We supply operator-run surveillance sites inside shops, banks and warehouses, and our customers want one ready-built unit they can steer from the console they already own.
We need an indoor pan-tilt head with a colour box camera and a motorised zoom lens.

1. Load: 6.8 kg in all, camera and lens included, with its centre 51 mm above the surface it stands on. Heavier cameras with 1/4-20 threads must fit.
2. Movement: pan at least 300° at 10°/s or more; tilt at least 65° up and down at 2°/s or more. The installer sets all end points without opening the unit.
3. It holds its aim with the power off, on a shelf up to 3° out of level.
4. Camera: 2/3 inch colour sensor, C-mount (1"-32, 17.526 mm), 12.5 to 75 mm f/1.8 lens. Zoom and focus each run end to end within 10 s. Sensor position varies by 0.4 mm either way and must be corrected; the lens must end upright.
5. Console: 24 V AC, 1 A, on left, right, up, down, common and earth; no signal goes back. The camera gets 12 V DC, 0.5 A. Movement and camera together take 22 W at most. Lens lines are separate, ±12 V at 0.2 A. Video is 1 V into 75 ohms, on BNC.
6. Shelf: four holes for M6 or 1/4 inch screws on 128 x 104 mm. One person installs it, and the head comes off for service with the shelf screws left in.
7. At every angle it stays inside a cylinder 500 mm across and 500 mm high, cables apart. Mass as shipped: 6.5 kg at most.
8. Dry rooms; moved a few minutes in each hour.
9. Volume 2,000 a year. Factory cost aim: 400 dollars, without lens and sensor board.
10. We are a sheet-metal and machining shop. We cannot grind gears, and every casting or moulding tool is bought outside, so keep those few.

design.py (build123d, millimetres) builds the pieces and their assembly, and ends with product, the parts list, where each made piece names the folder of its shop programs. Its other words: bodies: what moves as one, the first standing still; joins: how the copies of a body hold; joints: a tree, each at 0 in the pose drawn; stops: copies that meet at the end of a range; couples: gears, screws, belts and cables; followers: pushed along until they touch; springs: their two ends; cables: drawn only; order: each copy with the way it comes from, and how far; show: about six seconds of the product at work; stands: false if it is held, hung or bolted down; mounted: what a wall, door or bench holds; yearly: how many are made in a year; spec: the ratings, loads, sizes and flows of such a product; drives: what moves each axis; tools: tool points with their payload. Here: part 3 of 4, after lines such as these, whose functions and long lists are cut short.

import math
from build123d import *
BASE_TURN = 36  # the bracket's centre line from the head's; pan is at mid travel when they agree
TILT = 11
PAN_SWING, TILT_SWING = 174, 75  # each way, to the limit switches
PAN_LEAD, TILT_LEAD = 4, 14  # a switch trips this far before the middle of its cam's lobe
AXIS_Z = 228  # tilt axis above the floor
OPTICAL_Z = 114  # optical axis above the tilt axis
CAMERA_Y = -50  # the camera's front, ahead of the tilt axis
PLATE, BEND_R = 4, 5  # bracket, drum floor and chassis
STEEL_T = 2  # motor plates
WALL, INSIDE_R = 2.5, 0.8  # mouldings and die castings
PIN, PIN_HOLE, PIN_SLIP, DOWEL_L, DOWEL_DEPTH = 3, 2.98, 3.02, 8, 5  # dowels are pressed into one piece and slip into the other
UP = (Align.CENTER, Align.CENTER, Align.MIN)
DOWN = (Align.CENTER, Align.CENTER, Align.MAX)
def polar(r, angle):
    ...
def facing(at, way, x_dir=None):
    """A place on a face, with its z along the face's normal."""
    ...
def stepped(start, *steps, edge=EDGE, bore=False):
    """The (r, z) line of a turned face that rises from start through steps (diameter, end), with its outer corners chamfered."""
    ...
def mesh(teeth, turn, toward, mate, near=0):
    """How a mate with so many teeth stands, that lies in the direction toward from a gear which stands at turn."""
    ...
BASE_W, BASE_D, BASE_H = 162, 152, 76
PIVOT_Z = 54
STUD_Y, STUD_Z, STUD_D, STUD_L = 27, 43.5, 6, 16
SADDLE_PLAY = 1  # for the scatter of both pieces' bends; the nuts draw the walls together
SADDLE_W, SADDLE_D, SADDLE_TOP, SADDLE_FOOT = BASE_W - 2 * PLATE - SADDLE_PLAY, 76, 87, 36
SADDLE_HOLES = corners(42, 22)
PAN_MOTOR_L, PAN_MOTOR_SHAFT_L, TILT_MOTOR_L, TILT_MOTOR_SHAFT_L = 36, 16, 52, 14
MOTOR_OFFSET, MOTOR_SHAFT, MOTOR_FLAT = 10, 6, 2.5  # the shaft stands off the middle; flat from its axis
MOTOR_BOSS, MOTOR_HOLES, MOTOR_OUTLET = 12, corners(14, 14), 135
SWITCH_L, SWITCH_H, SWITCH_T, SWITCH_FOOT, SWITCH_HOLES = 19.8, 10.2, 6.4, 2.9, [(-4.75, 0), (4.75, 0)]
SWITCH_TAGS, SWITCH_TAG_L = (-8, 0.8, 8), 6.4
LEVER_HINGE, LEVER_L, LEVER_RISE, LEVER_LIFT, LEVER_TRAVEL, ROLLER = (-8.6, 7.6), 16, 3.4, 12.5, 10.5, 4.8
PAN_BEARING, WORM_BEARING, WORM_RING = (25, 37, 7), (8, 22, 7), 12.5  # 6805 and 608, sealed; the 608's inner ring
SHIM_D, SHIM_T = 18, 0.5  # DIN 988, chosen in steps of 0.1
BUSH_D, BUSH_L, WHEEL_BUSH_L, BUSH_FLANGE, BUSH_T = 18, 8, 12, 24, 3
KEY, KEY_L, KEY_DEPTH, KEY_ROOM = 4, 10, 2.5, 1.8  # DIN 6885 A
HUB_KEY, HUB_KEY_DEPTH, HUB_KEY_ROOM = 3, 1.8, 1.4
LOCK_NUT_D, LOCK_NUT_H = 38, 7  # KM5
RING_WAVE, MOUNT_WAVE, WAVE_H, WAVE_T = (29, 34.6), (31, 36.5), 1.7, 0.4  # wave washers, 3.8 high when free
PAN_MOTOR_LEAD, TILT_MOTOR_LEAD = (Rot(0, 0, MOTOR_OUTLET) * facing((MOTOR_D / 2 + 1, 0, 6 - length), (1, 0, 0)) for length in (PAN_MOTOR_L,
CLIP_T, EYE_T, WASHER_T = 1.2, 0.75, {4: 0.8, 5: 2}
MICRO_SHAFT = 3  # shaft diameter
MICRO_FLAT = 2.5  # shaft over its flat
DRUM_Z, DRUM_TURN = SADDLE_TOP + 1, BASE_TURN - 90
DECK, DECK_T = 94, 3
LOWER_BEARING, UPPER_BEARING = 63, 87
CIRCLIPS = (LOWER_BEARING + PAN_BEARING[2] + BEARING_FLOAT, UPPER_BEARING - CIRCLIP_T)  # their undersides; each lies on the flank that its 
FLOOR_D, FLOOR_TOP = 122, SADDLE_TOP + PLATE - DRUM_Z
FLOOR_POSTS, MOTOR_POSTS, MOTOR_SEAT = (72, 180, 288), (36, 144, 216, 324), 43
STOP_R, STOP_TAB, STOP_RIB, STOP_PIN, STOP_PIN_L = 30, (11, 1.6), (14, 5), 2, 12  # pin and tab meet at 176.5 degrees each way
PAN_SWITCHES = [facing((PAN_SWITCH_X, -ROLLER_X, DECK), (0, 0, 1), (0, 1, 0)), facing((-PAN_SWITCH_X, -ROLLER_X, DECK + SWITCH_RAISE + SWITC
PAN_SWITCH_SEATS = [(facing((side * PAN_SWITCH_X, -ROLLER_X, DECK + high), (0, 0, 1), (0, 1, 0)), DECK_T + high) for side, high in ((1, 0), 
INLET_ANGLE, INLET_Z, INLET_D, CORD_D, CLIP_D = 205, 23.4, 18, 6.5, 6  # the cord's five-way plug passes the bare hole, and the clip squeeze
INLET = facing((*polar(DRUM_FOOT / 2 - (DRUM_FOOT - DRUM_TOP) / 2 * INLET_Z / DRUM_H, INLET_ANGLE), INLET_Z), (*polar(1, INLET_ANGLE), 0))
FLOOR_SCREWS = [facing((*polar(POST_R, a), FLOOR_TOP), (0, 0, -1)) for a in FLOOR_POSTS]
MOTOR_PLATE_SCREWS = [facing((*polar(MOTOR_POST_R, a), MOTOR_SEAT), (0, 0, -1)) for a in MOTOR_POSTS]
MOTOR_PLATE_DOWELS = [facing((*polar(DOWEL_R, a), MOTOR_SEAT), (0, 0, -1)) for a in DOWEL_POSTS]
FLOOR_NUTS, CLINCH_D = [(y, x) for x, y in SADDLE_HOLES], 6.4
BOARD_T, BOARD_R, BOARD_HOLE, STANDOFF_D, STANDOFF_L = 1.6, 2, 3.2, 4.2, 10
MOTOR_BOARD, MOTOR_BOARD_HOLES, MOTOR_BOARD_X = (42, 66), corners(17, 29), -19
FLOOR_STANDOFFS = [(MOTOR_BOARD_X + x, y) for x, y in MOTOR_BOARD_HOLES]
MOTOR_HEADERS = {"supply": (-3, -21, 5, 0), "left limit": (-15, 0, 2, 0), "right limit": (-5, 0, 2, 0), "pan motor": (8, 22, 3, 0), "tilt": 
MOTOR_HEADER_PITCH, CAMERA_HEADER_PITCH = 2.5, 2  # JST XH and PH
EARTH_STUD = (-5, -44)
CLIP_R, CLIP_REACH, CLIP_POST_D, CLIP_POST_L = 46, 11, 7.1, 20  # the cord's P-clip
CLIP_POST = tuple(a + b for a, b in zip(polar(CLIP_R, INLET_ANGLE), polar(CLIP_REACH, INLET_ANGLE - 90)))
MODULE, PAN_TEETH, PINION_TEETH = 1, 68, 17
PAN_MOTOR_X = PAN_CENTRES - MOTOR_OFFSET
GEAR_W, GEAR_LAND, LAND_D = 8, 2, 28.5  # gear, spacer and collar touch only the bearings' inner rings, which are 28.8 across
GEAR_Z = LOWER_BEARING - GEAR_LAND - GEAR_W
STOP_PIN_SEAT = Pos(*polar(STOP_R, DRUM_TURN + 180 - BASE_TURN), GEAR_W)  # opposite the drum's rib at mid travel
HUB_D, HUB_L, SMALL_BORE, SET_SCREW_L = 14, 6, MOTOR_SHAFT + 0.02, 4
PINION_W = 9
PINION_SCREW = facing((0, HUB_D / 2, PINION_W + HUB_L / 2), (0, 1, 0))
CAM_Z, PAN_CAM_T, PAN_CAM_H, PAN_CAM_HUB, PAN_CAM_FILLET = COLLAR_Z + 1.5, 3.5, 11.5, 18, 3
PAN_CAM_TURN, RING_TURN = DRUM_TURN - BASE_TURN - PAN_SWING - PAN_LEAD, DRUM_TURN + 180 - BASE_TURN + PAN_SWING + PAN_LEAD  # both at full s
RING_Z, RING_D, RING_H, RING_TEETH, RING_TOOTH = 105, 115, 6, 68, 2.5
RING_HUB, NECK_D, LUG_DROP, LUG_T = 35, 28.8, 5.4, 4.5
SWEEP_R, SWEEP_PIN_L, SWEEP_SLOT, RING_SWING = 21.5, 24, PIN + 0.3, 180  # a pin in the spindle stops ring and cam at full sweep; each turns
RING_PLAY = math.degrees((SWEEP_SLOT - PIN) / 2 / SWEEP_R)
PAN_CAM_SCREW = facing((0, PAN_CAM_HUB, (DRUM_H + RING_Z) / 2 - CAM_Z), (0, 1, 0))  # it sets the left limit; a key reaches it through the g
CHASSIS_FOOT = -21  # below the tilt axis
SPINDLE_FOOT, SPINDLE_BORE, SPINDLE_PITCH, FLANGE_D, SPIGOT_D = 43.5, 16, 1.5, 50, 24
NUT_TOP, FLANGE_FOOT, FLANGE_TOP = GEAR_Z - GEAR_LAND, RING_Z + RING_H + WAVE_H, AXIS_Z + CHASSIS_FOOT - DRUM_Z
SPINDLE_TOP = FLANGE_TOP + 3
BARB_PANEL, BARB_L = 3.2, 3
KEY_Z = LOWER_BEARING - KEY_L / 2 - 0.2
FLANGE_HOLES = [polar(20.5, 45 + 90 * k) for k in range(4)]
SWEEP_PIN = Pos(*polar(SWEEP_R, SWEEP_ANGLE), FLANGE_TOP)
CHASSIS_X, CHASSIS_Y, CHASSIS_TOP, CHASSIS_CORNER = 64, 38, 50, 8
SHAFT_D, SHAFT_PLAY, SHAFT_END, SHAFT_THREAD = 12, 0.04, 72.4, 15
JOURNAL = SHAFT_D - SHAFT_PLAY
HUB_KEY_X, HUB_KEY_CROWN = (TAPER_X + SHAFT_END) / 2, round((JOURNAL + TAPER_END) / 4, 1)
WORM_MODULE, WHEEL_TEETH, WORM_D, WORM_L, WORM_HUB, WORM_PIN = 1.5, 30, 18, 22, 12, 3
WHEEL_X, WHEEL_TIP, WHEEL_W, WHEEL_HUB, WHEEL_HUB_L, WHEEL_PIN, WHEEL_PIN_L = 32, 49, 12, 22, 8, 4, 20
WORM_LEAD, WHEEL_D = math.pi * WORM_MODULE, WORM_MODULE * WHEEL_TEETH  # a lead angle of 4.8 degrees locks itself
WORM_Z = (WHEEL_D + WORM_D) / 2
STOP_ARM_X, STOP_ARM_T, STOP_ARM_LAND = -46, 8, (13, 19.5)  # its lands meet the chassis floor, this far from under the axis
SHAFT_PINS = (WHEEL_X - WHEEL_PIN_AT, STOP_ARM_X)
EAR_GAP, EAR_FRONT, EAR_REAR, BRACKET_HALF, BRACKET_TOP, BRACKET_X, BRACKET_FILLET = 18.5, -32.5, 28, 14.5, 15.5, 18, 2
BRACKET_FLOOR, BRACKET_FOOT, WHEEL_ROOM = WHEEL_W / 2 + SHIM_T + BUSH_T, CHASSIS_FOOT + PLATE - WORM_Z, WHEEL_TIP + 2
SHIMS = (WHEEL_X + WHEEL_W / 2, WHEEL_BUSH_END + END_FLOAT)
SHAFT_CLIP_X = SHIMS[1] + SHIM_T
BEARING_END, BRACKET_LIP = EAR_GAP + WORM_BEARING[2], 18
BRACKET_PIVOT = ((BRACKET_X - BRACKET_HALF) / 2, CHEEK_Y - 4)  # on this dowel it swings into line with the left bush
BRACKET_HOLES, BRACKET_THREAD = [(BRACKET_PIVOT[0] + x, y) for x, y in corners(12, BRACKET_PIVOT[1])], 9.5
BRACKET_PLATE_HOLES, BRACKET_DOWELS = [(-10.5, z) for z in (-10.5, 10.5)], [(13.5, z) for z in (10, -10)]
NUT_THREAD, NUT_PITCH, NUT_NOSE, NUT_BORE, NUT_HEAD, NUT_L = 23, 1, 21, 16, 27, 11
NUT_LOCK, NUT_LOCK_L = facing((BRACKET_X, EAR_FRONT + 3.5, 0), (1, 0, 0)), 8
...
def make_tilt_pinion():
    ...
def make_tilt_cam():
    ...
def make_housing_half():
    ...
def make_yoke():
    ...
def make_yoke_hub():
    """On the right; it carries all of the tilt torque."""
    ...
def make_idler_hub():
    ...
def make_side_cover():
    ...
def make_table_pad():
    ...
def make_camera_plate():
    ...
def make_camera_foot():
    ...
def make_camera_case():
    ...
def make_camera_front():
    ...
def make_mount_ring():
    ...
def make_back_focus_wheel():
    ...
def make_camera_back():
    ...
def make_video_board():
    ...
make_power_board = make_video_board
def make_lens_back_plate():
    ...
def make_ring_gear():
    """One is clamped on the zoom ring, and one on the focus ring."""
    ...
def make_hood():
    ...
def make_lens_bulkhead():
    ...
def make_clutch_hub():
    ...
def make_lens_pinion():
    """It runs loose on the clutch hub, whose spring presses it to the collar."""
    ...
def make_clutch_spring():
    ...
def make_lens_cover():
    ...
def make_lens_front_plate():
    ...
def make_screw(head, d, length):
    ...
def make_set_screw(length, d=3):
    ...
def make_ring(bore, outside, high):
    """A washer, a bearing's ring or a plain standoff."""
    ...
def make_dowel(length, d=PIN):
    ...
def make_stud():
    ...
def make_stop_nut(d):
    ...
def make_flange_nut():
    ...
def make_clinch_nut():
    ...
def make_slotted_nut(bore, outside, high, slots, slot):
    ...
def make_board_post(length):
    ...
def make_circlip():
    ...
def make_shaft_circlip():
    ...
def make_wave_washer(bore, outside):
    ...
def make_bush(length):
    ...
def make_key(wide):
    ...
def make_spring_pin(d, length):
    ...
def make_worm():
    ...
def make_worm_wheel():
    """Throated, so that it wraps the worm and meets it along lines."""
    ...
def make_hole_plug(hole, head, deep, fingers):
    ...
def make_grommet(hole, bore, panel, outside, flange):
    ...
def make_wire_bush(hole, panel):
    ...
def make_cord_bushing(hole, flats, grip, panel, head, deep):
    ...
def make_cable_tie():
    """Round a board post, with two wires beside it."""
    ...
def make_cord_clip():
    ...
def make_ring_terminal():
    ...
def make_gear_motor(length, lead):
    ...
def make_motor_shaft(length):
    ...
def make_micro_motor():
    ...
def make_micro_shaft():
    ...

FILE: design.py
def make_switch_case():
    top = SWITCH_H - SWITCH_FOOT
    with BuildPart() as case:
        with Locations((0, top - SWITCH_H / 2)):
            Box(SWITCH_L, SWITCH_H, SWITCH_T, align=UP)
        chamfer(case.edges().filter_by(Axis.Z), 0.4)
        with Locations(*SWITCH_HOLES):
            Cylinder(1.175, SWITCH_T, align=UP, mode=Mode.SUBTRACT)
        with Locations((*LEVER_HINGE, SWITCH_T / 2)):
            Cylinder(0.65, 3.8, mode=Mode.SUBTRACT)
        with Locations(*[(x, -SWITCH_FOOT - SWITCH_TAG_L / 2, SWITCH_T / 2) for x in SWITCH_TAGS]):
            Box(0.5, SWITCH_TAG_L, 3.2)
    return case.part


def make_switch_lever():
    with BuildPart() as lever:
        with Locations(Location((*LEVER_HINGE, SWITCH_T / 2), (0, 0, LEVER_LIFT))):
            Cylinder(0.6, 3.6)
            with Locations((LEVER_L / 2, 0)):
                Box(LEVER_L, 0.3, 3.6)
            with Locations(*[(LEVER_L, LEVER_RISE / 2 + 0.3, z) for z in (-1.65, 1.65)]):
                Box(2, LEVER_RISE + 0.9, 0.3)
            with Locations((LEVER_L, LEVER_RISE)):
                Cylinder(ROLLER / 2, 3)
    return lever.part


def make_glass(d, edge, rise):
    """A lens group with its rear edge on z = 0; a negative rise is a hollow face."""
    with BuildPart() as glass:
        with BuildSketch(Plane.XZ):
            with BuildLine():
                Polyline((0, edge + rise), (0, 0), (d / 2, 0), (d / 2, edge))
                RadiusArc((d / 2, edge), (0, edge + rise), -(d * d / 4 + rise * rise) / (2 * rise))
            make_face()
        revolve(axis=Axis.Z)
    return glass.part


def make_lens_barrel():
    with BuildPart() as barrel:
        with Locations((*IRIS_DRIVE, NECK_END + 0.5)):  # the iris's motor and amplifier
            Cylinder(IRIS_DRIVE_D / 2, ZOOM_RING[0] - NECK_END - 2, align=UP)
        revolve(section(BARREL_OUTSIDE, BARREL_INSIDE), axis=Axis.Z)
    return barrel.part


def make_focus_ring():
    with BuildPart() as ring:
        revolve(section(stepped(FOCUS_RING[0], (LENS_D, FOCUS_RING[1])), FOCUS_INSIDE), axis=Axis.Z)
    return ring.part


def make_iris_blades():
    with BuildPart() as blades:
        with BuildSketch(Plane.XY.offset(0.05)):
            Circle(LENS_CORE / 2 - 2.05)
            RegularPolygon(6, 6, mode=Mode.SUBTRACT)
        extrude(amount=IRIS_T - 0.1)
    return blades.part


def make_sensor_module():
    with BuildPart() as module:
        add(board(CAMERA_BOARD, CAMERA_BOARD_HOLES))
        with Locations((0, 0, BOARD_T)):
            Box(*SENSOR, MOUNT_FLANGE - C_FOCUS - FILTER_SHIFT + SENSOR_WINDOW - BOARD_Z[0] - BOARD_T, align=UP)
        Box(14, 14, 1.5, align=DOWN)  # its signal processor
        with Locations(VIDEO_HEADERS["sensor"][:2]):
            Box(*SENSOR_PLUG, align=DOWN)
    return module.part


def make_lens_socket():
    """Its flange lies behind the panel."""
    with BuildPart() as socket:
        revolve(section(stepped(-10, (7, -6.5), (LENS_SOCKET_D, -2), (15, 0), (LENS_SOCKET_D, LENS_SOCKET_L)), [(0, -10), (0, 1), (4.8, 1), (4.8, LENS_SOCKET_L)]), axis=Axis.Z)
    return socket.part


def make_panel_nut(bore, flats, high):
    with BuildPart() as nut:
        with BuildSketch():
            RegularPolygon(flats / 2, 6, major_radius=False)
        extrude(amount=high)
        Hole(bore / 2)
    return nut.part


def make_video_socket():
    with BuildPart() as socket:
        revolve(section(stepped(-14, (2, -9), (BNC_D, 0), (12.7, 2), (9.6, 14)), [(0, -14), (0, 7), (4.1, 7), (4.1, 14)]), axis=Axis.Z)
        with Locations(*[facing((side * 4.5, 0, 10), (side, 0, 0)) for side in (-1, 1)]):  # bayonet pins
            Cylinder(1, 1.1, align=UP)
    return socket.part


def make_plug(*steps, cord, mouth):
    """A round cable plug: its mouth is at z = 0, and its cord leaves along z."""
    length = steps[-1][1]
    with BuildPart() as plug:
        revolve(section(stepped(0, *steps, edge=0.5), [(mouth / 2, 0), (mouth / 2, 8), (0, 8), (0, length - 3), (cord / 2, length - 3), (cord / 2, length)]), axis=Axis.Z)
    return plug.part


def make_wire_connector():
    with BuildPart() as connector:
        Box(*CONNECTOR, align=UP)
        with Locations((3, 0, CONNECTOR[2])):  # its latch
            Box(10, 4, 2, align=UP)
        fillet(connector.edges().filter_by(Axis.X), 0.6)
    return connector.part


# ================================================================ where the pieces stand
BASE = Rot(0, 0, BASE_TURN)
DRUM = Location((0, 0, DRUM_Z), (0, 0, DRUM_TURN))
FLOOR = DRUM * Pos(0, 0, FLOOR_TOP - PLATE)
SPINDLE = Pos(0, 0, DRUM_Z)
HEAD = Pos(0, 0, AXIS_Z)
YOKE = HEAD * Rot(TILT, 0, 0)
SHAFT = YOKE * facing((0, 0, 0), (1, 0, 0), (0, 0, 1))
OPTIC = YOKE * Location((0, CAMERA_Y, OPTICAL_Z), (90, 0, 0))
PIVOTS = [BASE * side * facing((BASE_W / 2, 0, PIVOT_Z), (1, 0, 0)) for side in SIDES]
STUDS = [BASE * facing((side * BASE_W / 2, STUD_Y, STUD_Z), (-side, 0, 0)) for side in (1, -1)]
CLAMPED = 2 * PLATE + SADDLE_PLAY / 2
MOTOR_BOARD_AT = FLOOR * Pos(MOTOR_BOARD_X, 0, STANDOFF_L)
CLIP = FLOOR * Location((*polar(CLIP_R, INLET_ANGLE), CLIP_POST_L), (0, 0, INLET_ANGLE - 90))
EARTH = FLOOR * Location((*EARTH_STUD, STANDOFF_L), (0, 0, 180))
PAN_MOTOR = DRUM * Pos(PAN_MOTOR_X, 0, MOTOR_SEAT - STEEL_T)
PAN_ROTOR = PAN_MOTOR * Location((MOTOR_OFFSET, 0, 0), (0, 0, 180 + mesh(PAN_TEETH, -DRUM_TURN, 0, PINION_TEETH, 80)))
PINION = PAN_ROTOR * Location((0, 0, GEAR_Z + (GEAR_W + PINION_W) / 2 - MOTOR_SEAT + STEEL_T), (0, 180, 0))
GEAR = SPINDLE * Pos(0, 0, GEAR_Z)
PAN_CAM = SPINDLE * Location((0, 0, CAM_Z), (0, 0, PAN_CAM_TURN))
LIMIT_RING = SPINDLE * Location((0, 0, RING_Z), (0, 0, RING_TURN))
SWITCHES = [DRUM * place for place in PAN_SWITCHES] + [HEAD * side * TILT_SWITCH for side in SIDES]
SWITCH_SEATS = [(DRUM * seat, wall) for seat, wall in PAN_SWITCH_SEATS] + [(seat, PLATE) for seat in SWITCHES[2:]]
SWITCH_SCREWS = [seat * facing((x, y, -wall), (0, 0, -1)) for seat, wall in SWITCH_SEATS for x, y in SWITCH_HOLES]
TILT_CAMS = [YOKE * side * facing((TILT_CAM_X, 0, 0), (1, 0, 0), (0, 1, 0)) * Rot(0, 0, TILT_SWING + TILT_LEAD - TILT_SWITCH_DROP) for side in SIDES]
BRACKET = HEAD * Pos(WHEEL_X, 0, WORM_Z)
WORM_LINE = BRACKET * facing((0, 0, 0), (0, 1, 0), (0, 0, -1))
WORM = WORM_LINE * Rot(0, 0, WHEEL_TEETH * TILT)
WORM_SHAFT = WORM * Rot(0, 0, 90)
WORM_BEARINGS = [WORM_LINE * Pos(0, 0, z) for z in (-BEARING_END, EAR_GAP)]
BRACKET_SCREWS = [BRACKET * facing((x, y, BRACKET_FOOT - PLATE), (0, 0, -1)) for x, y in BRACKET_HOLES]
MOTOR_TOWARD = 270 - TRANSFER_ANGLE  # in the worm's own frame
TILT_MOTOR = WORM_LINE * Location((*polar(TRANSFER_CENTRES + MOTOR_OFFSET, MOTOR_TOWARD), EAR_REAR), (0, 0, MOTOR_TOWARD + 180))
TILT_ROTOR = WORM_LINE * Location((*polar(TRANSFER_CENTRES, MOTOR_TOWARD), EAR_REAR), (0, 0, mesh(TRANSFER_TEETH, WHEEL_TEETH * TILT, MOTOR_TOWARD, TILT_PINION_TEETH, -6)))
OUTWARD = Rot(0, 180, 0)
TRANSFERS = [WORM_SHAFT * Pos(0, 0, TRANSFER_Y) * OUTWARD, TILT_ROTOR * Pos(0, 0, TRANSFER_Y - EAR_REAR) * OUTWARD]
HUBS = [YOKE * side * facing((LEG_BOSS_X, 0, 0), (1, 0, 0), (0, 0, 1)) for side in SIDES]
COVERS = [YOKE * side * facing((LEG_OUT, 0, 0), (1, 0, 0), (0, 1, 0)) for side in SIDES]
CAMERA_FRONT, CAMERA_BACK = OPTIC * Pos(0, 0, -THICK_T), OPTIC * Pos(0, 0, -CAMERA_L)
LENS_SOCKET = CAMERA_BACK * Pos(*LENS_SOCKET_AT, THIN_T) * OUTWARD
LENS_PLUG, LENS_PLUG_STEPS = LENS_SOCKET * Pos(0, 0, 4.5), ((15, 9.5), (13, 23), (9, 30.5))  # GX12
TIE = OPTIC * Pos(*CAMERA_BOARD_HOLES[0], TIE_Z)
BOARDS = [OPTIC * Pos(0, 0, BOARD_Z[0]), OPTIC * Pos(0, 0, BOARD_Z[1]), OPTIC * Location((0, 0, BOARD_Z[2] + BOARD_T), (180, 0, 0))]
BULKHEAD = OPTIC * Pos(0, 0, BULKHEAD_Z)
LENS_BACK_AT, LENS_FRONT_AT = OPTIC * Pos(0, 0, BACK_PLATE_Z), OPTIC * Pos(0, 0, LENS_FRONT - THICK_T)
RING_GEARS = [OPTIC * Pos(0, 0, ZOOM_GEAR_Z) * OUTWARD, OPTIC * Pos(0, 0, FOCUS_GEAR_Z)]
MICRO_MOTORS = [BULKHEAD * ZOOM_MOTOR, BULKHEAD * FOCUS_MOTOR]
MICRO_ROTORS = [OPTIC * facing((*polar(LENS_CENTRES, angle), BULKHEAD_Z + z), (0, 0, way), (*polar(1, mesh(RING_GEAR_TEETH, 0, angle, LENS_PINION_TEETH)), 0))
                for angle, z, way in ((ZOOM_ANGLE, MICRO_FLOOR, -1), (FOCUS_ANGLE, THICK_T - MICRO_FLOOR, 1))]
CONNECTOR, CONNECTOR_AT = (26, 7, 6), YOKE * Pos(32, -8, OPTICAL_Z + CAMERA[1] / 2)
VIDEO_PLUG, VIDEO_PLUG_STEPS = facing((-141, 108, 10), (0.15, -1, 0)), ((12, 8.5), (20, 14), (19, 45), (17, 55))  # M12 A
CONTROL_PLUG, CONTROL_PLUG_STEPS = facing((-112, 160, 9.5), (-0.3, -1, 0)), ((12.9, 3.5), (19, 14), (17, 29), (11, 39))  # GX16
POWER_PLUG, POWER_PLUG_STEPS = YOKE * Pos(60, -67, -2), ((5.5, 14), (10, 31), (6, 38))  # 5.5 x 2.1 barrel

if __name__ == "__main__":
    short_screw, plate_screw, switch_screw, cap_screw, button_screw = make_screw("pan", 3, 6), make_screw("pan", 3, 8), make_screw("pan", 2, 12), make_screw("cap", 4, 10), make_screw("button", 4, 12)
    set_screw, standoff, clinch_nut, circlip = make_set_screw(SET_SCREW_L), make_ring(3, STANDOFF_D, STANDOFF_L), make_clinch_nut(), make_circlip()
    micro_motor, micro_shaft = make_micro_motor(), make_micro_shaft()
    switch_case, switch_lever, nut_plate, tilt_cam = make_switch_case(), make_switch_lever(), make_nut_plate(), make_tilt_cam()
    housing_half, flange_nut, side_cover, lens_pinion, ring_gear = make_housing_half(), make_flange_nut(), make_side_cover(), make_lens_pinion(), make_ring_gear()
    washer, dowel, port_plug, soft_screw = make_ring(4.3, 9, WASHER_T[4]), make_dowel(DOWEL_L), make_hole_plug(PORT_HOLE, 11, 8, 4), make_set_screw(SOFT_SCREW_L)
    clutch_hub, clutch_spring = make_clutch_hub(), make_clutch_spring()
    assembly = Compound(children=[
        BASE * make_base_channel(),  # Base channel-1
        *[place * make_stud() for place in STUDS],  # Saddle stud
        BASE * Location((0, 0, SADDLE_TOP), (180, 0, 0)) * make_saddle(),  # Saddle-1
        *[place * make_screw("button", 6, 16) for place in PIVOTS],  # Pivot screw
        *[place * Pos(0, 0, -CLAMPED) * OUTWARD * flange_nut for place in PIVOTS],  # Pivot nut
        *[place * Pos(0, 0, CLAMPED) * flange_nut for place in STUDS],  # Stud nut
        *[BASE * facing((x, y, SADDLE_TOP - PLATE), (0, 0, -1)) * make_screw("cap", 5, 12) for x, y in SADDLE_HOLES],  # Saddle screw
        FLOOR * make_drum_floor(),  # Drum floor-1
        *[FLOOR * Pos(x, y, PLATE) * clinch_nut for x, y in FLOOR_NUTS],  # Clinch nut
        *[FLOOR * Pos(x, y) * standoff for x, y in FLOOR_STANDOFFS + [EARTH_STUD]],  # Standoff
        FLOOR * Pos(*CLIP_POST) * make_ring(4, CLIP_POST_D, CLIP_POST_L),  # Clip standoff-1
        MOTOR_BOARD_AT * make_motor_board(),  # Motor board-1
        *[MOTOR_BOARD_AT * Pos(x, y, BOARD_T) * short_screw for x, y in MOTOR_BOARD_HOLES],  # Board screw
        EARTH * make_ring_terminal(),  # Earth terminal-1
        EARTH * Pos(0, 0, EYE_T) * short_screw,  # Earth screw-1
        CLIP * make_cord_clip(),  # Cord clip-1
        CLIP * Pos(CLIP_REACH, 0, 2 * CLIP_T) * washer,  # Clip washer-1
        CLIP * Pos(CLIP_REACH, 0, 2 * CLIP_T + WASHER_T[4]) * button_screw,  # Clip screw-1
        *[DRUM * place * Pos(0, 0, PLATE) * make_screw("sunk", 4, 12) for place in FLOOR_SCREWS],  # Floor screw
        DRUM * make_drum(),  # Drum-1
        DRUM * INLET * Pos(0, 0, 0.1) * make_grommet(INLET_D, 8, 3.4, INLET_D + 4, 2),  # Cord grommet-1
        *[DRUM * Pos(0, 0, z) * circlip for z in CIRCLIPS],  # Circlip
        *[DRUM * Pos(0, 0, z) * make_ring(NECK_D, *PAN_BEARING[1:]) for z in (LOWER_BEARING, UPPER_BEARING)],  # Pan bearing outer ring
        *[SPINDLE * Pos(0, 0, z) * make_ring(PAN_BEARING[0], NECK_D, PAN_BEARING[2]) for z in (LOWER_BEARING, UPPER_BEARING)],  # Pan bearing inner ring
        *[place * switch_case for place in SWITCHES],  # Limit switch
        *[place * switch_lever for place in SWITCHES],  # Limit switch lever
        *[seat * Pos(0, 0, SWITCH_T) * nut_plate for seat, _ in SWITCH_SEATS],  # Nut plate
        *[place * switch_screw for place in SWITCH_SCREWS[:2] + SWITCH_SCREWS[4:]],  # Switch screw, thread lock
        *[place * make_screw("pan", 2, 16) for place in SWITCH_SCREWS[2:4]],  # Long switch screw, thread lock
        *[DRUM * place * Pos(0, 0, -DOWEL_DEPTH) * dowel for place in MOTOR_PLATE_DOWELS],  # Pan plate dowel
        DRUM * Pos(0, 0, MOTOR_SEAT - STEEL_T) * make_pan_motor_plate(),  # Pan motor plate-1
        *[DRUM * place * Pos(0, 0, STEEL_T) * plate_screw for place in MOTOR_PLATE_SCREWS],  # Pan plate screw, thread lock
        PAN_MOTOR * make_gear_motor(PAN_MOTOR_L, PAN_MOTOR_LEAD),  # Pan motor-1
        PAN_ROTOR * make_motor_shaft(PAN_MOTOR_SHAFT_L),  # Pan motor shaft-1
        *[PAN_MOTOR * Pos(x, y, STEEL_T) * short_screw for x, y in MOTOR_HOLES],  # Pan motor screw, thread lock
        PINION * make_pan_pinion(),  # Pan pinion-1
        PINION * PINION_SCREW * Pos(0, 0, MOTOR_FLAT + SET_SCREW_L - HUB_D / 2) * set_screw,  # Pinion set screw, thread lock-1
        SPINDLE * make_spindle(),  # Spindle-1
        SPINDLE * SWEEP_PIN * Pos(0, 0, -SWEEP_PIN_L) * make_dowel(SWEEP_PIN_L),  # Sweep pin-1
        SPINDLE * make_bearing_collar(),  # Bearing collar-1
        SPINDLE * make_bearing_spacer(),  # Bearing spacer-1
        SPINDLE * facing((PAN_BEARING[0] / 2 - KEY_DEPTH, 0, KEY_Z), (1, 0, 0), (0, 0, 1)) * make_key(KEY),  # Key-1

        *[SPINDLE * facing((0, 0, z), (0, 0, end)) * make_wire_bush(SPINDLE_BORE, BARB_PANEL) for z, end in ((SPINDLE_FOOT, -1), (SPINDLE_TOP, 1))],  # Harness bush
        GEAR * make_pan_gear(),  # Pan gear-1
        GEAR * STOP_PIN_SEAT * Pos(0, 0, -GEAR_W) * make_dowel(STOP_PIN_L, STOP_PIN),  # Stop pin-1
        SPINDLE * Pos(0, 0, NUT_TOP - LOCK_NUT_H) * make_slotted_nut(PAN_BEARING[0], LOCK_NUT_D, LOCK_NUT_H, 4, (4, 5)),  # Spindle lock nut, thread lock-1
        PAN_CAM * make_pan_cam(),  # Pan cam-1
        PAN_CAM * PAN_CAM_SCREW * Pos(0, 0, NECK_D / 2 + SET_SCREW_L - PAN_CAM_HUB) * set_screw,  # Pan cam set screw-1
        LIMIT_RING * make_limit_ring(),  # Limit ring-1
        SPINDLE * Pos(0, 0, RING_Z + RING_H) * make_wave_washer(*RING_WAVE),  # Wave washer-1
        HEAD * make_chassis(),  # Chassis-1
        *[HEAD * Pos(x, y, CHASSIS_FOOT + PLATE) * cap_screw for x, y in FLANGE_HOLES],  # Chassis screw
        HEAD * facing((-CHASSIS_X, 0, 0), (-1, 0, 0)) * make_bush(BUSH_L),  # Tilt bush-1
        *[HEAD * Pos(x, y, CHASSIS_FOOT) * standoff for x, y in TILT_STANDOFFS],  # Tilt standoff
        HEAD * TILT_BOARD_AT * make_tilt_board(),  # Tilt board-1
        *[HEAD * TILT_BOARD_AT * Pos(x, y, BOARD_T) * short_screw for x, y in TILT_BOARD_HOLES],  # Tilt board screw
        SHAFT * make_tilt_shaft(),  # Tilt shaft-1
        SHAFT * Location((0, 0, WHEEL_X), (180, 0, 0)) * make_worm_wheel(),  # Worm wheel-1
        *[SHAFT * Pos(0, 0, x) * make_ring(SHAFT_D, SHIM_D, SHIM_T) for x in SHIMS],  # Wheel shim
        SHAFT * Pos(0, 0, SHAFT_CLIP_X) * make_shaft_circlip(),  # Shaft circlip-1
        SHAFT * facing((HUB_KEY_CROWN - HUB_KEY_DEPTH, 0, HUB_KEY_X), (1, 0, 0), (0, 0, 1)) * make_key(HUB_KEY),  # Hub key-1
        SHAFT * Pos(0, 0, STOP_ARM_X - STOP_ARM_T / 2) * make_stop_arm(),  # Stop arm-1
        *[YOKE * Pos(x, 0, WHEEL_PIN_L / 2) * make_spring_pin(WHEEL_PIN, WHEEL_PIN_L) for x in SHAFT_PINS],  # Shaft pin
        *[place * tilt_cam for place in TILT_CAMS],  # Tilt cam
        *[place * TILT_CAM_SCREW * Pos(0, 0, JOURNAL / 2 + SET_SCREW_L - TILT_CAM_HUB) * set_screw for place in TILT_CAMS],  # Tilt cam set screw
        BRACKET * make_worm_bracket(),  # Worm bracket-1
        BRACKET * facing((BRACKET_FLOOR, 0, -WORM_Z), (-1, 0, 0)) * make_bush(WHEEL_BUSH_L),  # Wheel bush-1
        BRACKET * facing((*BRACKET_PIVOT, BRACKET_FOOT + DOWEL_DEPTH), (0, 0, -1)) * dowel,  # Bracket dowel-1
        *[place * button_screw for place in BRACKET_SCREWS],  # Bracket screw
        WORM_SHAFT * make_worm_shaft(),  # Worm shaft-1
        WORM * make_worm(),  # Worm-1
        WORM * facing((WORM_HUB / 2, 0, WORM_PIN_AT), (1, 0, 0)) * make_spring_pin(WORM_PIN, WORM_HUB),  # Worm pin-1
        *[place * make_ring(WORM_BEARING[0], WORM_RING, WORM_BEARING[2]) for place in WORM_BEARINGS],  # Worm bearing inner ring
        *[place * make_ring(WORM_RING, *WORM_BEARING[1:]) for place in WORM_BEARINGS],  # Worm bearing outer ring
        BRACKET * facing((0, -BEARING_END, 0), (0, -1, 0)) * make_end_play_nut(),  # End play nut-1
        BRACKET * NUT_LOCK * Pos(0, 0, NUT_THREAD / 2 + NUT_LOCK_L - BRACKET_X) * make_set_screw(NUT_LOCK_L),  # Nut locking screw-1
        *[BRACKET * facing((x, EAR_REAR - DOWEL_DEPTH, z), (0, 1, 0)) * dowel for x, z in BRACKET_DOWELS],  # Tilt plate dowel
        BRACKET * facing((0, EAR_REAR + STEEL_T, 0), (0, -1, 0), (1, 0, 0)) * make_tilt_motor_plate(),  # Tilt motor plate-1
        *[BRACKET * facing((x, EAR_REAR + STEEL_T, z), (0, 1, 0)) * plate_screw for x, z in BRACKET_PLATE_HOLES],  # Tilt plate screw, thread lock
        TILT_MOTOR * make_gear_motor(TILT_MOTOR_L, TILT_MOTOR_LEAD),  # Tilt motor-1
        TILT_ROTOR * make_motor_shaft(TILT_MOTOR_SHAFT_L),  # Tilt motor shaft-1
        *[TILT_MOTOR * Pos(x, y, STEEL_T) * short_screw for x, y in MOTOR_HOLES],  # Tilt motor screw, thread lock
        TRANSFERS[0] * make_transfer_gear(),  # Transfer gear-1
        TRANSFERS[1] * make_tilt_pinion(),  # Tilt pinion-1
        *[place * TRANSFER_SCREW * Pos(0, 0, flat + TRANSFER_SCREW_L - TRANSFER_HUB / 2) * make_set_screw(TRANSFER_SCREW_L, 4) for place, flat in zip(TRANSFERS, (WORM_FLAT, MOTOR_FLAT))],  # Transfer set screw, thread lock
        *[HEAD * side * housing_half for side in SIDES],  # Housing half
        *[HEAD * place * Pos(0, 0, WALL) * short_screw for place in HOUSING_SCREWS],  # Housing screw
        *[HEAD * side * KEY_PORT * port_plug for side in SIDES],  # Key hole plug
        *[HEAD * side * GREASE_PORT * port_plug for side in SIDES],  # Grease plug
        YOKE * make_yoke(),  # Yoke-1
        HUBS[0] * make_yoke_hub(),  # Yoke hub-1
        HUBS[1] * make_idler_hub(),  # Idler hub-1
        *[YOKE * place * Pos(0, 0, HUB_T) * cap_screw for place in HUB_SCREWS],  # Hub screw
        HUBS[0] * Pos(0, 0, HUB_T) * make_ring(5.3, 15, WASHER_T[5]),  # Shaft washer-1
        HUBS[0] * Pos(0, 0, HUB_T + WASHER_T[5]) * make_screw("cap", 5, 25),  # Shaft screw, thread lock-1
        *[place * side_cover for place in COVERS],  # Side cover
        *[YOKE * place * Pos(0, 0, WALL) * plate_screw for place in COVER_SCREWS],  # Cover screw
        *[YOKE * place * Pos(0, 0, WALL) * make_screw("sunk", 3, 8) for place in COVER_TOP_SCREWS],  # Cover top screw
        *[place * Pos(0, 0, COVER_H) * make_hole_plug(PLUG_HOLE, 20, 9, 6) for place in COVERS],  # Pivot cap
        YOKE * Pos(0, 0, TABLE_Z) * make_table_pad(),  # Table pad-1
        YOKE * Pos(0, 0, TABLE_Z + PAD_T) * make_camera_plate(),  # Camera plate-1
        *[YOKE * Pos(x, y, TABLE_Z + PAD_T + CAMERA_PLATE_T) * button_screw for x, y in TABLE_HOLES],  # Table screw
        *[YOKE * facing((x, y, TABLE_Z + PAD_T), (0, 0, -1)) * make_screw("button", 6.35, 12.7) for x, y in CAMERA_SCREWS],  # Camera screw
        YOKE * Pos(0, 0, TABLE_Z + PAD_T + CAMERA_PLATE_T) * make_camera_foot(),  # Camera foot-1
        *[OPTIC * place * Pos(0, 0, FOOT_H) * make_screw("sunk", 4, 16) for place in CASE_SCREWS],  # Foot screw
        OPTIC * make_camera_case(),  # Camera case-1
        OPTIC * POWER_INLET * make_grommet(POWER_HOLE, 3, CASE_WALL, 8, 1.5),  # Wire grommet-1
        CAMERA_FRONT * make_camera_front(),  # Camera front-1
        OPTIC * make_mount_ring(),  # Mount ring-1
        CAMERA_FRONT * Pos(0, 0, -WAVE_H) * make_wave_washer(*MOUNT_WAVE),  # Mount ring wave washer-1
        OPTIC * make_back_focus_wheel(),  # Back focus wheel-1
        OPTIC * Pos(0, 0, FILTER_Z) * Cylinder(FILTER_D / 2, FILTER_T, align=UP),  # Infrared filter-1
        *[CAMERA_FRONT * place * Pos(0, 0, SOFT_SCREW_L - wall - MOUNT_RING_PLAY / 2) * soft_screw for place, wall in MOUNT_RING_SCREWS],  # Back focus screw
        *[OPTIC * Pos(x, y) * make_screw("pan", 2.9, 13) for x, y in PORTS],  # Front screw
        *[OPTIC * Pos(x, y, -THICK_T) * OUTWARD * make_board_post(SENSOR_POST) for x, y in CAMERA_BOARD_HOLES],  # Sensor post
        *[OPTIC * Pos(x, y, z) * OUTWARD * make_board_post(BOARD_POST) for z in BOARD_Z[:2] for x, y in CAMERA_BOARD_HOLES],  # Board post
        TIE * make_cable_tie(),  # Cable tie-1
        BOARDS[0] * make_sensor_module(),  # Sensor board-1
        BOARDS[1] * make_video_board(),  # Video board-1
        BOARDS[2] * make_power_board(),  # Power board-1
        *[BOARDS[2] * Pos(x, y, BOARD_T) * short_screw for x, y in CAMERA_BOARD_HOLES],  # Power board screw
        CAMERA_BACK * make_camera_back(),  # Camera back-1
        *[CAMERA_BACK * Pos(x, y) * OUTWARD * make_screw("pan", 2.9, 9.5) for x, y in PORTS],  # Back screw
        CAMERA_BACK * Pos(*CORD_AT) * OUTWARD * make_cord_bushing(*CORD_HOLE, CORD_GRIP, THIN_T, 6.6, 9.9),  # Cord bushing-1
        CAMERA_BACK * Pos(*BNC_AT) * OUTWARD * make_video_socket(),  # Video socket-1
        CAMERA_BACK * Pos(*BNC_AT, THIN_T) * make_slotted_nut(BNC_D, 14, 2.5, 2, (2, 1.5)),  # Socket nut-1
        LENS_SOCKET * make_lens_socket(),  # Lens socket-1
        LENS_SOCKET * Pos(0, 0, THIN_T) * make_panel_nut(LENS_SOCKET_D, 14, 2),  # Lens socket nut-1
        LENS_PLUG * make_plug(*LENS_PLUG_STEPS, cord=4, mouth=LENS_SOCKET_D),  # Lens plug-1
        OPTIC * make_lens_barrel(),  # Lens barrel-1
        OPTIC * Pos(0, 0, MOUNT_FLANGE) * make_glass(RELAY_D, 6, 2),  # Relay group-1
        OPTIC * Pos(0, 0, IRIS_Z) * make_iris_blades(),  # Iris blades-1
        OPTIC * Pos(0, 0, ZOOM_RING[0] + 0.05) * make_ring(LENS_CORE + 0.05, LENS_D, ZOOM_RING[1] - ZOOM_RING[0] - 0.1),  # Zoom sleeve-1
        OPTIC * make_focus_ring(),  # Focus ring-1
        OPTIC * Pos(0, 0, GLASS_Z) * make_glass(GLASS_D, GLASS_EDGE, GLASS_RISE),  # Front group-1
        OPTIC * make_hood(),  # Hood-1
        *[place * ring_gear for place in RING_GEARS],  # Ring gear
        *[gear * place * Pos(0, 0, (LENS_D - RING_GEAR_HUB) / 2 + SET_SCREW_L) * set_screw for gear in RING_GEARS for place in RING_GEAR_SCREWS],  # Ring gear set screw
        BULKHEAD * make_lens_bulkhead(),  # Lens bulkhead-1
        BULKHEAD * BULKHEAD_SET_SCREW * Pos(0, 0, LENS_D / 2 + SOFT_SCREW_L + LENS_PLATE[5][1]) * soft_screw,  # Bulkhead set screw-1
        *[BULKHEAD * Pos(x, y) * OUTWARD * make_board_post(LENS_POST) for x, y in LENS_POSTS],  # Back plate post
        LENS_BACK_AT * make_lens_back_plate(),  # Lens back plate-1
        *[LENS_BACK_AT * Pos(x, y) * OUTWARD * short_screw for x, y in LENS_POSTS],  # Back plate screw
        LENS_BACK_AT * Pos(*LENS_LEAD_AT) * OUTWARD * make_cord_bushing(*LENS_CORD_HOLE, LENS_CORD_GRIP, BACK_PLATE_T, 4.8, 7.2),  # Lead bushing-1
        BULKHEAD * Pos(*LENS_LEAD_AT, THICK_T) * make_wire_bush(LENS_LEAD_HOLE, THICK_T),  # Wire bush-1
        MICRO_MOTORS[0] * micro_motor,  # Zoom motor-1
        MICRO_ROTORS[0] * micro_shaft,  # Zoom motor shaft-1
        MICRO_MOTORS[1] * micro_motor,  # Focus motor-1
        MICRO_ROTORS[1] * micro_shaft,  # Focus motor shaft-1
        *[place * Pos(x, y, MICRO_FLOOR) * make_screw("pan", 1.6, 3) for place in MICRO_MOTORS for x, y in MICRO_HOLES],  # Lens motor screw
        *[place * clutch_hub for place in MICRO_ROTORS],  # Clutch hub
        *[place * CLUTCH_SCREW * Pos(0, 0, MICRO_FLAT - MICRO_SHAFT / 2 + SET_SCREW_L - CLUTCH_COLLAR / 2) * set_screw for place in MICRO_ROTORS],  # Clutch set screw, thread lock
        *[place * Pos(0, 0, LENS_PINION_Z) * lens_pinion for place in MICRO_ROTORS],  # Lens pinion
        *[place * Pos(0, 0, z) * washer for place in MICRO_ROTORS for z in (SPRING_Z - WASHER_T[4], SPRING_Z + SPRING_FITTED)],  # Clutch washer
        *[place * Pos(0, 0, SPRING_Z) * clutch_spring for place in MICRO_ROTORS],  # Clutch spring
        *[place * Pos(0, 0, SPRING_Z + SPRING_FITTED + WASHER_T[4]) * make_stop_nut(CLUTCH_STUD) for place in MICRO_ROTORS],  # Clutch nut
        OPTIC * make_lens_cover(),  # Lens cover-1
        LENS_FRONT_AT * make_lens_front_plate(),  # Lens front plate-1
        *[OPTIC * place * make_screw("pan", 2, 6) for place in LENS_COVER_SCREWS],  # Lens cover screw
        CONNECTOR_AT * make_wire_connector(),  # Wire connector-1
        POWER_PLUG * make_plug(*POWER_PLUG_STEPS, cord=3, mouth=2.1),  # Power plug-1
        VIDEO_PLUG * make_plug(*VIDEO_PLUG_STEPS, cord=7, mouth=8.7),  # Video plug-1
        CONTROL_PLUG * make_plug(*CONTROL_PLUG_STEPS, cord=CORD_D, mouth=11.5),  # Control plug-1
    ])


# ================================================================ product
def spot(frame, *at):
    return [round(v, 3) for v in (frame * Pos(*at)).position]


def way(frame, *along):
    return [round(v, 5) for v in ((frame * Pos(*along)).position - frame.position).normalized()]


def each(name, count, first=1):
    return [f"{name}-{k}" for k in range(first, count + 1)]


def put(copies, frame, along, travel):
    return {"put": [copies] if isinstance(copies, str) else copies, "from": way(frame, *along), "travel": travel}


def hinge(name, on, moves, frame, swing=None, along=(0, 0, 1), **more):
    return {"name": name, "type": "hinge", "on": on, "moves": moves, "at": spot(frame, 0, 0, 0), "axis": way(frame, *along), **({"range": swing} if swing else {}), **more}


def thread(male, d, pitch, start, end):
    return {"male": male, "d": d, "pitch": pitch, "from": list(start), "to": list(end)}


def made(folder, material, finish, **more):
    return {"folder": folder, "material": material, "finish": finish, **more}


def unit(name, material, finish, grams, **more):
    return {"bought": name, "material": material, "finish": finish, "grams": grams, **more}


def cable(d, finish, *legs):
    """Each leg is a body, a frame and points in it; a point of six numbers has its direction, the others get theirs from the steps to their neighbours."""
    points = [(body, Vector(spot(frame, *p[:3])), way(frame, *p[3:]) if len(p) > 3 else None) for body, frame, *run in legs for p in run]
    through = []
    for k, (body, at, along) in enumerate(points):
        if not along:
            steps = [b[1] - a[1] for a, b in zip(points[max(k - 1, 0):k + 1], points[max(k, 1):k + 2])]
            along = [round(v, 3) for v in sum((step / step.length**2 for step in steps), Vector()).normalized()]
        through.append([body, [round(v, 1) for v in at], along])
    return {"d": d, "finish": finish, "through": through}


def pin(header, k=None, pitch=MOTOR_HEADER_PITCH):
    """Where a header's pin k, or its middle, lies on the board."""
    x, y, count, turn = header
    dx, dy = polar(0 if k is None else pitch * (k - (count + 1) / 2), turn)
    return x + dx, y + dy


def into(header, k=None, sense=-1, pitch=MOTOR_HEADER_PITCH):
    return (*pin(header, k, pitch), BOARD_T, 0, 0, sense)


X, Y, Z, MINUS_X, MINUS_Y, MINUS_Z = (1, 0, 0), (0, 1, 0), (0, 0, 1), (-1, 0, 0), (0, -1, 0), (0, 0, -1)
WORLD = Location()
BEIGE, GREY, OFF_WHITE, ANODISED = "#cfc3ad", "#767a7c", "#d6d5cf", "#141414 anodised"
MOTOR = "reversible synchronous gear motor 50 mm, 24 V AC {} W, {} rpm, {} N m net of its 0.15 N m drag brake"
PAN_UNIT, TILT_UNIT = MOTOR.format(6, 8, 0.7), MOTOR.format(10, 15, 1.3)
WORM_SET = "matched worm gear set, module 1.5, 30:1, 31.5 centres: hardened and ground worm, throated CuSn12 wheel; bored and cross-drilled"
MICRO = "micro metal gear motor N20, 12 V, 30 rpm"
SWITCH = "roller lever microswitch, 20 x 10 x 6.4, changeover, 5 A, solder tags"
ZOOM_LENS = "C-mount zoom lens 12.5 to 75 mm f/1.8 for 2/3 inch, 51 x 90, focus 1.2 m to infinity, with its video iris motor, 12 V DC, 0.002 N m"
MOTOR_THREADS = [thread(False, 3, 0.5, (x, y, 0), (x, y, -6)) for x, y in MOTOR_HOLES]
MICRO_THREADS = [thread(False, 1.6, 0.35, (x, y, 0), (x, y, -1.5)) for x, y in MICRO_HOLES]
LEVERS = ("left limit", "right limit", "up limit", "down limit")
TAG_Y, TAG_Z, WIRE, LEAD_END = -SWITCH_FOOT - SWITCH_TAG_L + 2, SWITCH_T / 2, 1.2, BACK_PLATE_Z + 8
RING_RANGE = [-RING_SWING - RING_PLAY, RING_PLAY]
POLES = ((-1, "red plastic"), (1, "black plastic"))


def soft_set_screw(length, grams):
    return unit(f"nylon-tipped set screw M3 x {length}", "stainless steel 304", "stainless steel", grams, threads=[thread(True, 3, 0.5, (0, 0, 0), (0, 0, -length))])


def board_post(length, grams):
    return unit(f"male-female hexagon standoff M3 x {length} + 6, 5.5 across flats, brass", "brass", "brass", grams,
                threads=[thread(True, 3, 0.5, (0, 0, -0.75), (0, 0, -6)), thread(False, 3, 0.5, (0, 0, length), (0, 0, length - 6))])


ORDER = [
    {"put": ["Drum-1"]},
    put("Circlip-1", DRUM, MINUS_Z, 80), put("Circlip-2", DRUM, Z, 25),
    put(["Pan bearing outer ring-2", "Pan bearing inner ring-2"], DRUM, Z, 25),
    put("Cord grommet-1", DRUM * INLET, Z, 15), put(each("Pan plate dowel", 2), DRUM, MINUS_Z, 55),
    *[put([f"Limit switch-{k}", f"Limit switch lever-{k}"], DRUM, Z, 20) for k in (1, 2)], put(each("Nut plate", 2), DRUM, Z, 10),
    put(each("Switch screw, thread lock", 2) + each("Long switch screw, thread lock", 2), DRUM, MINUS_Z, 110),  # finger-tight
    {"group": "spindle", "steps": [
        {"put": ["Spindle-1"]}, put("Harness bush-1", DRUM, MINUS_Z, 10), put("Harness bush-2", DRUM, Z, 10), put("Sweep pin-1", DRUM, Z, 30),
        put("Wave washer-1", DRUM, MINUS_Z, 75), put("Limit ring-1", DRUM, MINUS_Z, 75), put("Pan cam-1", DRUM, MINUS_Z, 70), put("Bearing collar-1", DRUM, MINUS_Z, 60),
        put("Pan cam set screw-1", PAN_CAM * PAN_CAM_SCREW, Z, 50)]},
    put("@spindle", DRUM, Z, 70), put("Bearing spacer-1", DRUM, MINUS_Z, 95), put(["Pan bearing outer ring-1", "Pan bearing inner ring-1"], DRUM, MINUS_Z, 75),
    # Both pan switches are set now, while the drum is open and the spindle has no stop: the feeler comes down through the ring's window, and the driver up from below.
    {"put": ["Key-1"], "path": [[4, 0, 0], [0, 0, -70]]},
    {"group": "pan gear", "steps": [{"put": ["Pan gear-1"]}, put("Stop pin-1", DRUM, Z, 15)]},
    put("@pan gear", DRUM, MINUS_Z, 70), put("Spindle lock nut, thread lock-1", DRUM, MINUS_Z, 55),
    {"group": "pan drive", "steps": [
        {"put": ["Pan motor plate-1"]}, put(["Pan motor-1", "Pan motor shaft-1"], DRUM, MINUS_Z, 25), put(each("Pan motor screw, thread lock", 4), DRUM, Z, 25),
        put("Pan pinion-1", DRUM, Z, 15), put("Pinion set screw, thread lock-1", PINION * PINION_SCREW, Z, 50)]},
    put("@pan drive", DRUM, MINUS_Z, 70), put(each("Pan plate screw, thread lock", 4), DRUM, MINUS_Z, 55),

    {"group": "floor", "steps": [
        {"put": ["Drum floor-1"]}, put(each("Clinch nut", 4), DRUM, Z, 10), put(each("Standoff", 5) + ["Clip standoff-1"], DRUM, MINUS_Z, 25),
        put("Motor board-1", DRUM, Z, 20), put(each("Board screw", 4), DRUM, Z, 20), put("Earth terminal-1", DRUM, Z, 20), put("Earth screw-1", DRUM, Z, 20),
        put("Cord clip-1", DRUM, Z, 10), put("Clip washer-1", DRUM, Z, 10), put("Clip screw-1", DRUM, Z, 15)]},
    put("@floor", DRUM, MINUS_Z, 35), put(each("Floor screw", 3), DRUM, MINUS_Z, 15),  # the board's leads are plugged in first, and the tilt harness's free plug is passed up the spindle
    put("Saddle-1", DRUM, MINUS_Z, 10), put(each("Saddle screw", 4), DRUM, MINUS_Z, 65),
    {"group": "chassis", "steps": [
        {"put": ["Chassis-1"]}, put(each("Tilt standoff", 2), WORLD, MINUS_Z, 15),
        *[step for k, side in enumerate(SIDES, 3) for step in (
            put([f"Limit switch-{k}", f"Limit switch lever-{k}"], side, Y, 40), put(f"Nut plate-{k}", side, Y, 30), put(each("Switch screw, thread lock", 2 * k - 2, 2 * k - 3), side, X, 15))],
        {"group": "worm gear", "steps": [
            {"put": ["Worm bracket-1"]}, put(each("Tilt plate dowel", 2), WORLD, Y, 10), put("Bracket dowel-1", WORLD, MINUS_Z, 10), put("Wheel bush-1", WORLD, MINUS_X, 40),
            put(["Worm bearing inner ring-2", "Worm bearing outer ring-2"], WORLD, MINUS_Y, 65),
            {"group": "tilt shaft", "steps": [
                {"put": ["Tilt shaft-1"]}, put("Worm wheel-1", WORLD, X, 60), put("Stop arm-1", WORLD, MINUS_X, 35), put(each("Shaft pin", 2), YOKE, Z, 30), put("Wheel shim-1", WORLD, X, 40)]},
            put("@tilt shaft", WORLD, MINUS_X, 60), put("Wheel shim-2", WORLD, X, 25), put("Shaft circlip-1", WORLD, X, 25),
            *[step for k, (side, place) in enumerate(zip(SIDES, TILT_CAMS), 1) for step in (put(f"Tilt cam-{k}", side, X, 25), put(f"Tilt cam set screw-{k}", place * TILT_CAM_SCREW, Z, 25))],
            put("Hub key-1", YOKE, Z, 10),
            {"group": "worm", "steps": [
                {"put": ["Worm shaft-1"]}, put("Worm-1", WORLD, MINUS_Y, 50), put("Worm pin-1", WORM, X, 20), put(["Worm bearing inner ring-1", "Worm bearing outer ring-1"], WORLD, MINUS_Y, 30)]},
            {**put("@worm", WORLD, MINUS_Y, 80), "lead": WORM_LEAD, "at": spot(WORM, 0, 0, 0)},  # it screws itself into the wheel
            put("End play nut-1", WORLD, MINUS_Y, 10), put("Nut locking screw-1", WORLD, X, 15)]},
        put("@worm gear", WORLD, Z, 80), put("Tilt bush-1", WORLD, MINUS_X, 20), put(each("Bracket screw", 4), WORLD, MINUS_Z, 15)]},
    put("@chassis", WORLD, Z, 10), put(each("Chassis screw", 4), WORLD, Z, 80),
    {"put": ["Tilt board-1"], "path": [[0, 0, 1.5], [0, -40, 0]]}, put(each("Tilt board screw", 2), WORLD, Z, 70),
    {"group": "tilt motor", "steps": [
        {"put": ["Tilt motor plate-1"]}, put(["Tilt motor-1", "Tilt motor shaft-1"], WORLD, MINUS_Y, 20), put(each("Tilt motor screw, thread lock", 4), WORLD, Y, 25),
        put("Tilt pinion-1", WORLD, Y, 15), put("Transfer set screw, thread lock-2", TRANSFERS[1] * TRANSFER_SCREW, Z, 35)]},
    {"put": ["@tilt motor"], "path": [[0, 16, 0], [0, 0, 60]]}, put(each("Tilt plate screw, thread lock", 2), WORLD, Y, 25),
    put("Transfer gear-1", WORLD, Y, 15), put("Transfer set screw, thread lock-1", TRANSFERS[0] * TRANSFER_SCREW, Z, 35),
    *[step for k, side in enumerate(SIDES, 1) for step in (
        put(f"Housing half-{k}", side, X, 80), put(each("Housing screw", 2 * k, 2 * k - 1), side, X, 15), put([f"Key hole plug-{k}", f"Grease plug-{k}"], side * KEY_PORT, Z, 12))],
    {"group": "lens", "steps": [
        {"put": ["Lens barrel-1", "Relay group-1", "Iris blades-1", "Zoom sleeve-1", "Focus ring-1", "Front group-1"]},
        put("Ring gear-1", OPTIC, Z, 75), *[put(f"Ring gear set screw-{k}", RING_GEARS[0] * place, Z, 10) for k, place in enumerate(RING_GEAR_SCREWS, 1)],
        {"group": "lens drives", "steps": [
            {"put": ["Lens bulkhead-1"]}, put("Wire bush-1", OPTIC, Z, 10), put(each("Back plate post", 2), OPTIC, MINUS_Z, 10),
            *[step for k, (name, place) in enumerate(zip(("Zoom", "Focus"), MICRO_MOTORS)) for step in (
                put([f"{name} motor-1", f"{name} motor shaft-1"], place, MINUS_Z, 20), put(each("Lens motor screw", 2 * k + 2, 2 * k + 1), place, Z, 30),
                {"group": f"{name} clutch", "steps": [
                    {"put": [f"Clutch hub-{k + 1}"]},
                    *[put(copy, place, Z, 25) for copy in (f"Lens pinion-{k + 1}", f"Clutch washer-{2 * k + 1}", f"Clutch spring-{k + 1}", f"Clutch washer-{2 * k + 2}", f"Clutch nut-{k + 1}")]]},
                put(f"@{name} clutch", place, Z, 30), put(f"Clutch set screw, thread lock-{k + 1}", MICRO_ROTORS[k] * CLUTCH_SCREW, Z, 15))]]},
        put("@lens drives", OPTIC, Z, 90), put("Bulkhead set screw-1", OPTIC, MINUS_Y, 20),
        put("Ring gear-2", OPTIC, Z, 45), *[put(f"Ring gear set screw-{k}", RING_GEARS[1] * place, Z, 10) for k, place in enumerate(RING_GEAR_SCREWS, 3)], put("Hood-1", OPTIC, Z, 10),
        {"group": "back plate", "steps": [{"put": ["Lens back plate-1"]}, put("Lead bushing-1", OPTIC, MINUS_Z, 10)]}, put("@back plate", OPTIC, MINUS_Z, 20), put(each("Back plate screw", 2), OPTIC, MINUS_Z, 20),
        put("Lens cover-1", OPTIC, Z, 95), *[put(f"Lens cover screw-{k}", OPTIC * place, Z, 10) for k, place in enumerate(LENS_COVER_SCREWS[:3], 1)],
        put("Lens front plate-1", OPTIC, Z, 10), put(each("Lens cover screw", 5, 4), OPTIC, MINUS_Y, 10)]},
    {"group": "camera", "steps": [
        {"put": ["Camera case-1"]}, put("Wire grommet-1", OPTIC, Y, 10), put("Camera foot-1", OPTIC, MINUS_Y, 10), put(each("Foot screw", 2), OPTIC, MINUS_Y, 25),
        {"group": "boards", "steps": [
            {"put": ["Camera front-1"]}, {"group": "mount ring", "steps": [{"put": ["Mount ring-1"]}, put("Infrared filter-1", OPTIC, Z, 16), put("Mount ring wave washer-1", OPTIC, Z, 16)]},
            put("@mount ring", OPTIC, MINUS_Z, 15), put("Back focus wheel-1", OPTIC, Z, 10),
            *[put(f"Back focus screw-{k}", OPTIC * place, Z, 20) for k, (place, _) in enumerate(MOUNT_RING_SCREWS, 1)],
            put(each("Sensor post", 4), OPTIC, MINUS_Z, 10), put("Sensor board-1", OPTIC, MINUS_Z, 10), put(each("Board post", 4), OPTIC, MINUS_Z, 10), put("Cable tie-1", OPTIC, MINUS_Z, 20),
            put("Video board-1", OPTIC, MINUS_Z, 10), put(each("Board post", 8, 5), OPTIC, MINUS_Z, 10), put("Power board-1", OPTIC, MINUS_Z, 10), put(each("Power board screw", 4), OPTIC, MINUS_Z, 10)]},
        put("@boards", OPTIC, Z, 90), put(each("Front screw", 4), OPTIC, Z, 15),
        {"group": "camera back", "steps": [
            {"put": ["Camera back-1"]}, put(["Cord bushing-1", "Video socket-1"], OPTIC, MINUS_Z, 20), put(["Socket nut-1", "Lens socket-1"], OPTIC, Z, 15), put("Lens socket nut-1", OPTIC, MINUS_Z, 15)]},
        put("@camera back", OPTIC, MINUS_Z, 20), put(each("Back screw", 4), OPTIC, MINUS_Z, 25), put("@lens", OPTIC, Z, 10), put("Lens plug-1", OPTIC, MINUS_Z, 10),
        put("Camera plate-1", OPTIC, MINUS_Y, 10), put(each("Camera screw", 2), OPTIC, MINUS_Y, 20)]},
    {"group": "yoke", "steps": [{"put": ["Yoke-1"]}, put("Table pad-1", YOKE, Z, 10)]},
    put("@yoke", YOKE, Z, 200),
    *[step for k, (side, hub) in enumerate(zip(SIDES, ("Yoke hub-1", "Idler hub-1"))) for step in (put(hub, side, X, 30), put(each("Hub screw", 4 * k + 4, 4 * k + 1), side, X, 15))],
    put("Shaft washer-1", WORLD, X, 10), put("Shaft screw, thread lock-1", WORLD, X, 30),
    *[step for k, side in enumerate(SIDES) for step in (
        put(f"Side cover-{k + 1}", side, X, 15), put(each("Cover screw", 2 * k + 2, 2 * k + 1) + each("Cover top screw", 2 * k + 2, 2 * k + 1), side, X, 25), put(f"Pivot cap-{k + 1}", side, X, 12))],
    put("@camera", YOKE, Z, 15), put(each("Table screw", 4), YOKE, Z, 80),
    {"group": "channel", "steps": [{"put": ["Base channel-1"]}, *[put(f"Saddle stud-{k}", place, MINUS_Z, 10) for k, place in enumerate(STUDS, 1)]]}, put("@channel", BASE, MINUS_Z, 50),
    *[step for k, place in enumerate(PIVOTS, 1) for step in (
        put(f"Pivot screw-{k}", place, Z, 20), *[{"put": [f"{nut} nut-{k}"], "path": [spot(BASE * SIDES[k - 1], -15, 0, 0), spot(BASE, 0, -120, 0)]} for nut in ("Pivot", "Stud")])],
    put("Wire connector-1", YOKE, Z, 30), put("Power plug-1", YOKE, MINUS_Y, 30), put(["Video plug-1", "Control plug-1"], WORLD, MINUS_X, 30),
]

# Electrics
# 24 V AC, 1 A, from the console through the control plug: left, right, up, down, common, and earth to a stud on the drum's floor.
#   Motor board: a 1.1 A resettable fuse in the common, and the pan motor's run capacitor.
#   Pan motor, 0.3 A: the left and the right lead each pass their own limit switch on the deck, and return to the board's pan motor header.
#   Tilt motor, 0.5 A: up, down and common rise through the spindle to the tilt board, which has its run capacitor and the headers of motor and both limit switches.
#   Each motor has a light drag brake that needs no output, and its torque is given net of it; the worm holds the load. The console's lever is sprung to off; there is no stop button or encoder.
# 12 V DC, 0.5 A, from the barrel plug through the red lead and the wire connector to the power board, which feeds the sensor board and the iris, and makes 5 V for the video board.
# +/-12 V DC, 0.2 A each, from the console through the video plug and the grey cable: zoom, focus and their common pass the power board to the lens socket.
#   The lens lead plugs in there, and also brings the iris its 12 V, ground and video, which a divider halves to 1 V. The grey cable and the BNC socket carry the video, 1 V into 75 ohms.
CLIP_AXIS = CLIP_D / 2 + CLIP_T
CABLES = [
    cable(CORD_D, "#55565a plastic", ("base", CONTROL_PLUG, (0, 0, 37, *Z)), ("base", WORLD, (-124, 96, 19), (-108, 66, 60), (-88, 49, 100)),
          ("base", DRUM * INLET, (0, 0, 4, *MINUS_Z)), ("base", CLIP, (0, -7, CLIP_AXIS, *MINUS_Y))),
    cable(3, "grey plastic", ("base", CLIP, (0, -7, CLIP_AXIS, *MINUS_Y)), ("base", MOTOR_BOARD_AT, into(MOTOR_HEADERS["supply"]))),
    cable(1.4, "green plastic", ("base", CLIP, (-2, -7, CLIP_AXIS, *MINUS_Y)), ("base", DRUM, (-29, -24, 23), (-33, -38, 15)), ("base", EARTH, (14, 0, 1.65, *MINUS_X))),
    cable(2.5, "black plastic", ("base", PAN_MOTOR * PAN_MOTOR_LEAD, (0, 0, 0, *Z)), ("base", DRUM, (6, 25, 20), (-4, 25, 27)), ("base", MOTOR_BOARD_AT, into(MOTOR_HEADERS["pan motor"]))),
    # The pan switches' leads drop down the drum's wall, outside the motor plate, which keeps them from the gear; their slack for opening the floor lies under the plate.
    *[cable(WIRE, finish, ("base", SWITCHES[0], (8 * k, TAG_Y, TAG_Z, 1, 0, -k / 2 + 0.5)), ("base", DRUM, *([(49, 0, 102)] if k < 0 else []), (46 + k, 15 - k, DECK - 1, *MINUS_Z), (52, 16 - k, 68), (55.5, 16 - k, MOTOR_SEAT, *MINUS_Z),
            (52, 24 - k, 29 - k), (42, 34, 22 - k), (22, 43, 16 - k), (-5, 48, 14 - k), (-30, 42, 19 - k), (-40, 26, 30 - k), (-36 - k, 7, 34)), ("base", MOTOR_BOARD_AT, into(MOTOR_HEADERS["left limit"], 1.5 - k / 2))) for k, finish in POLES],
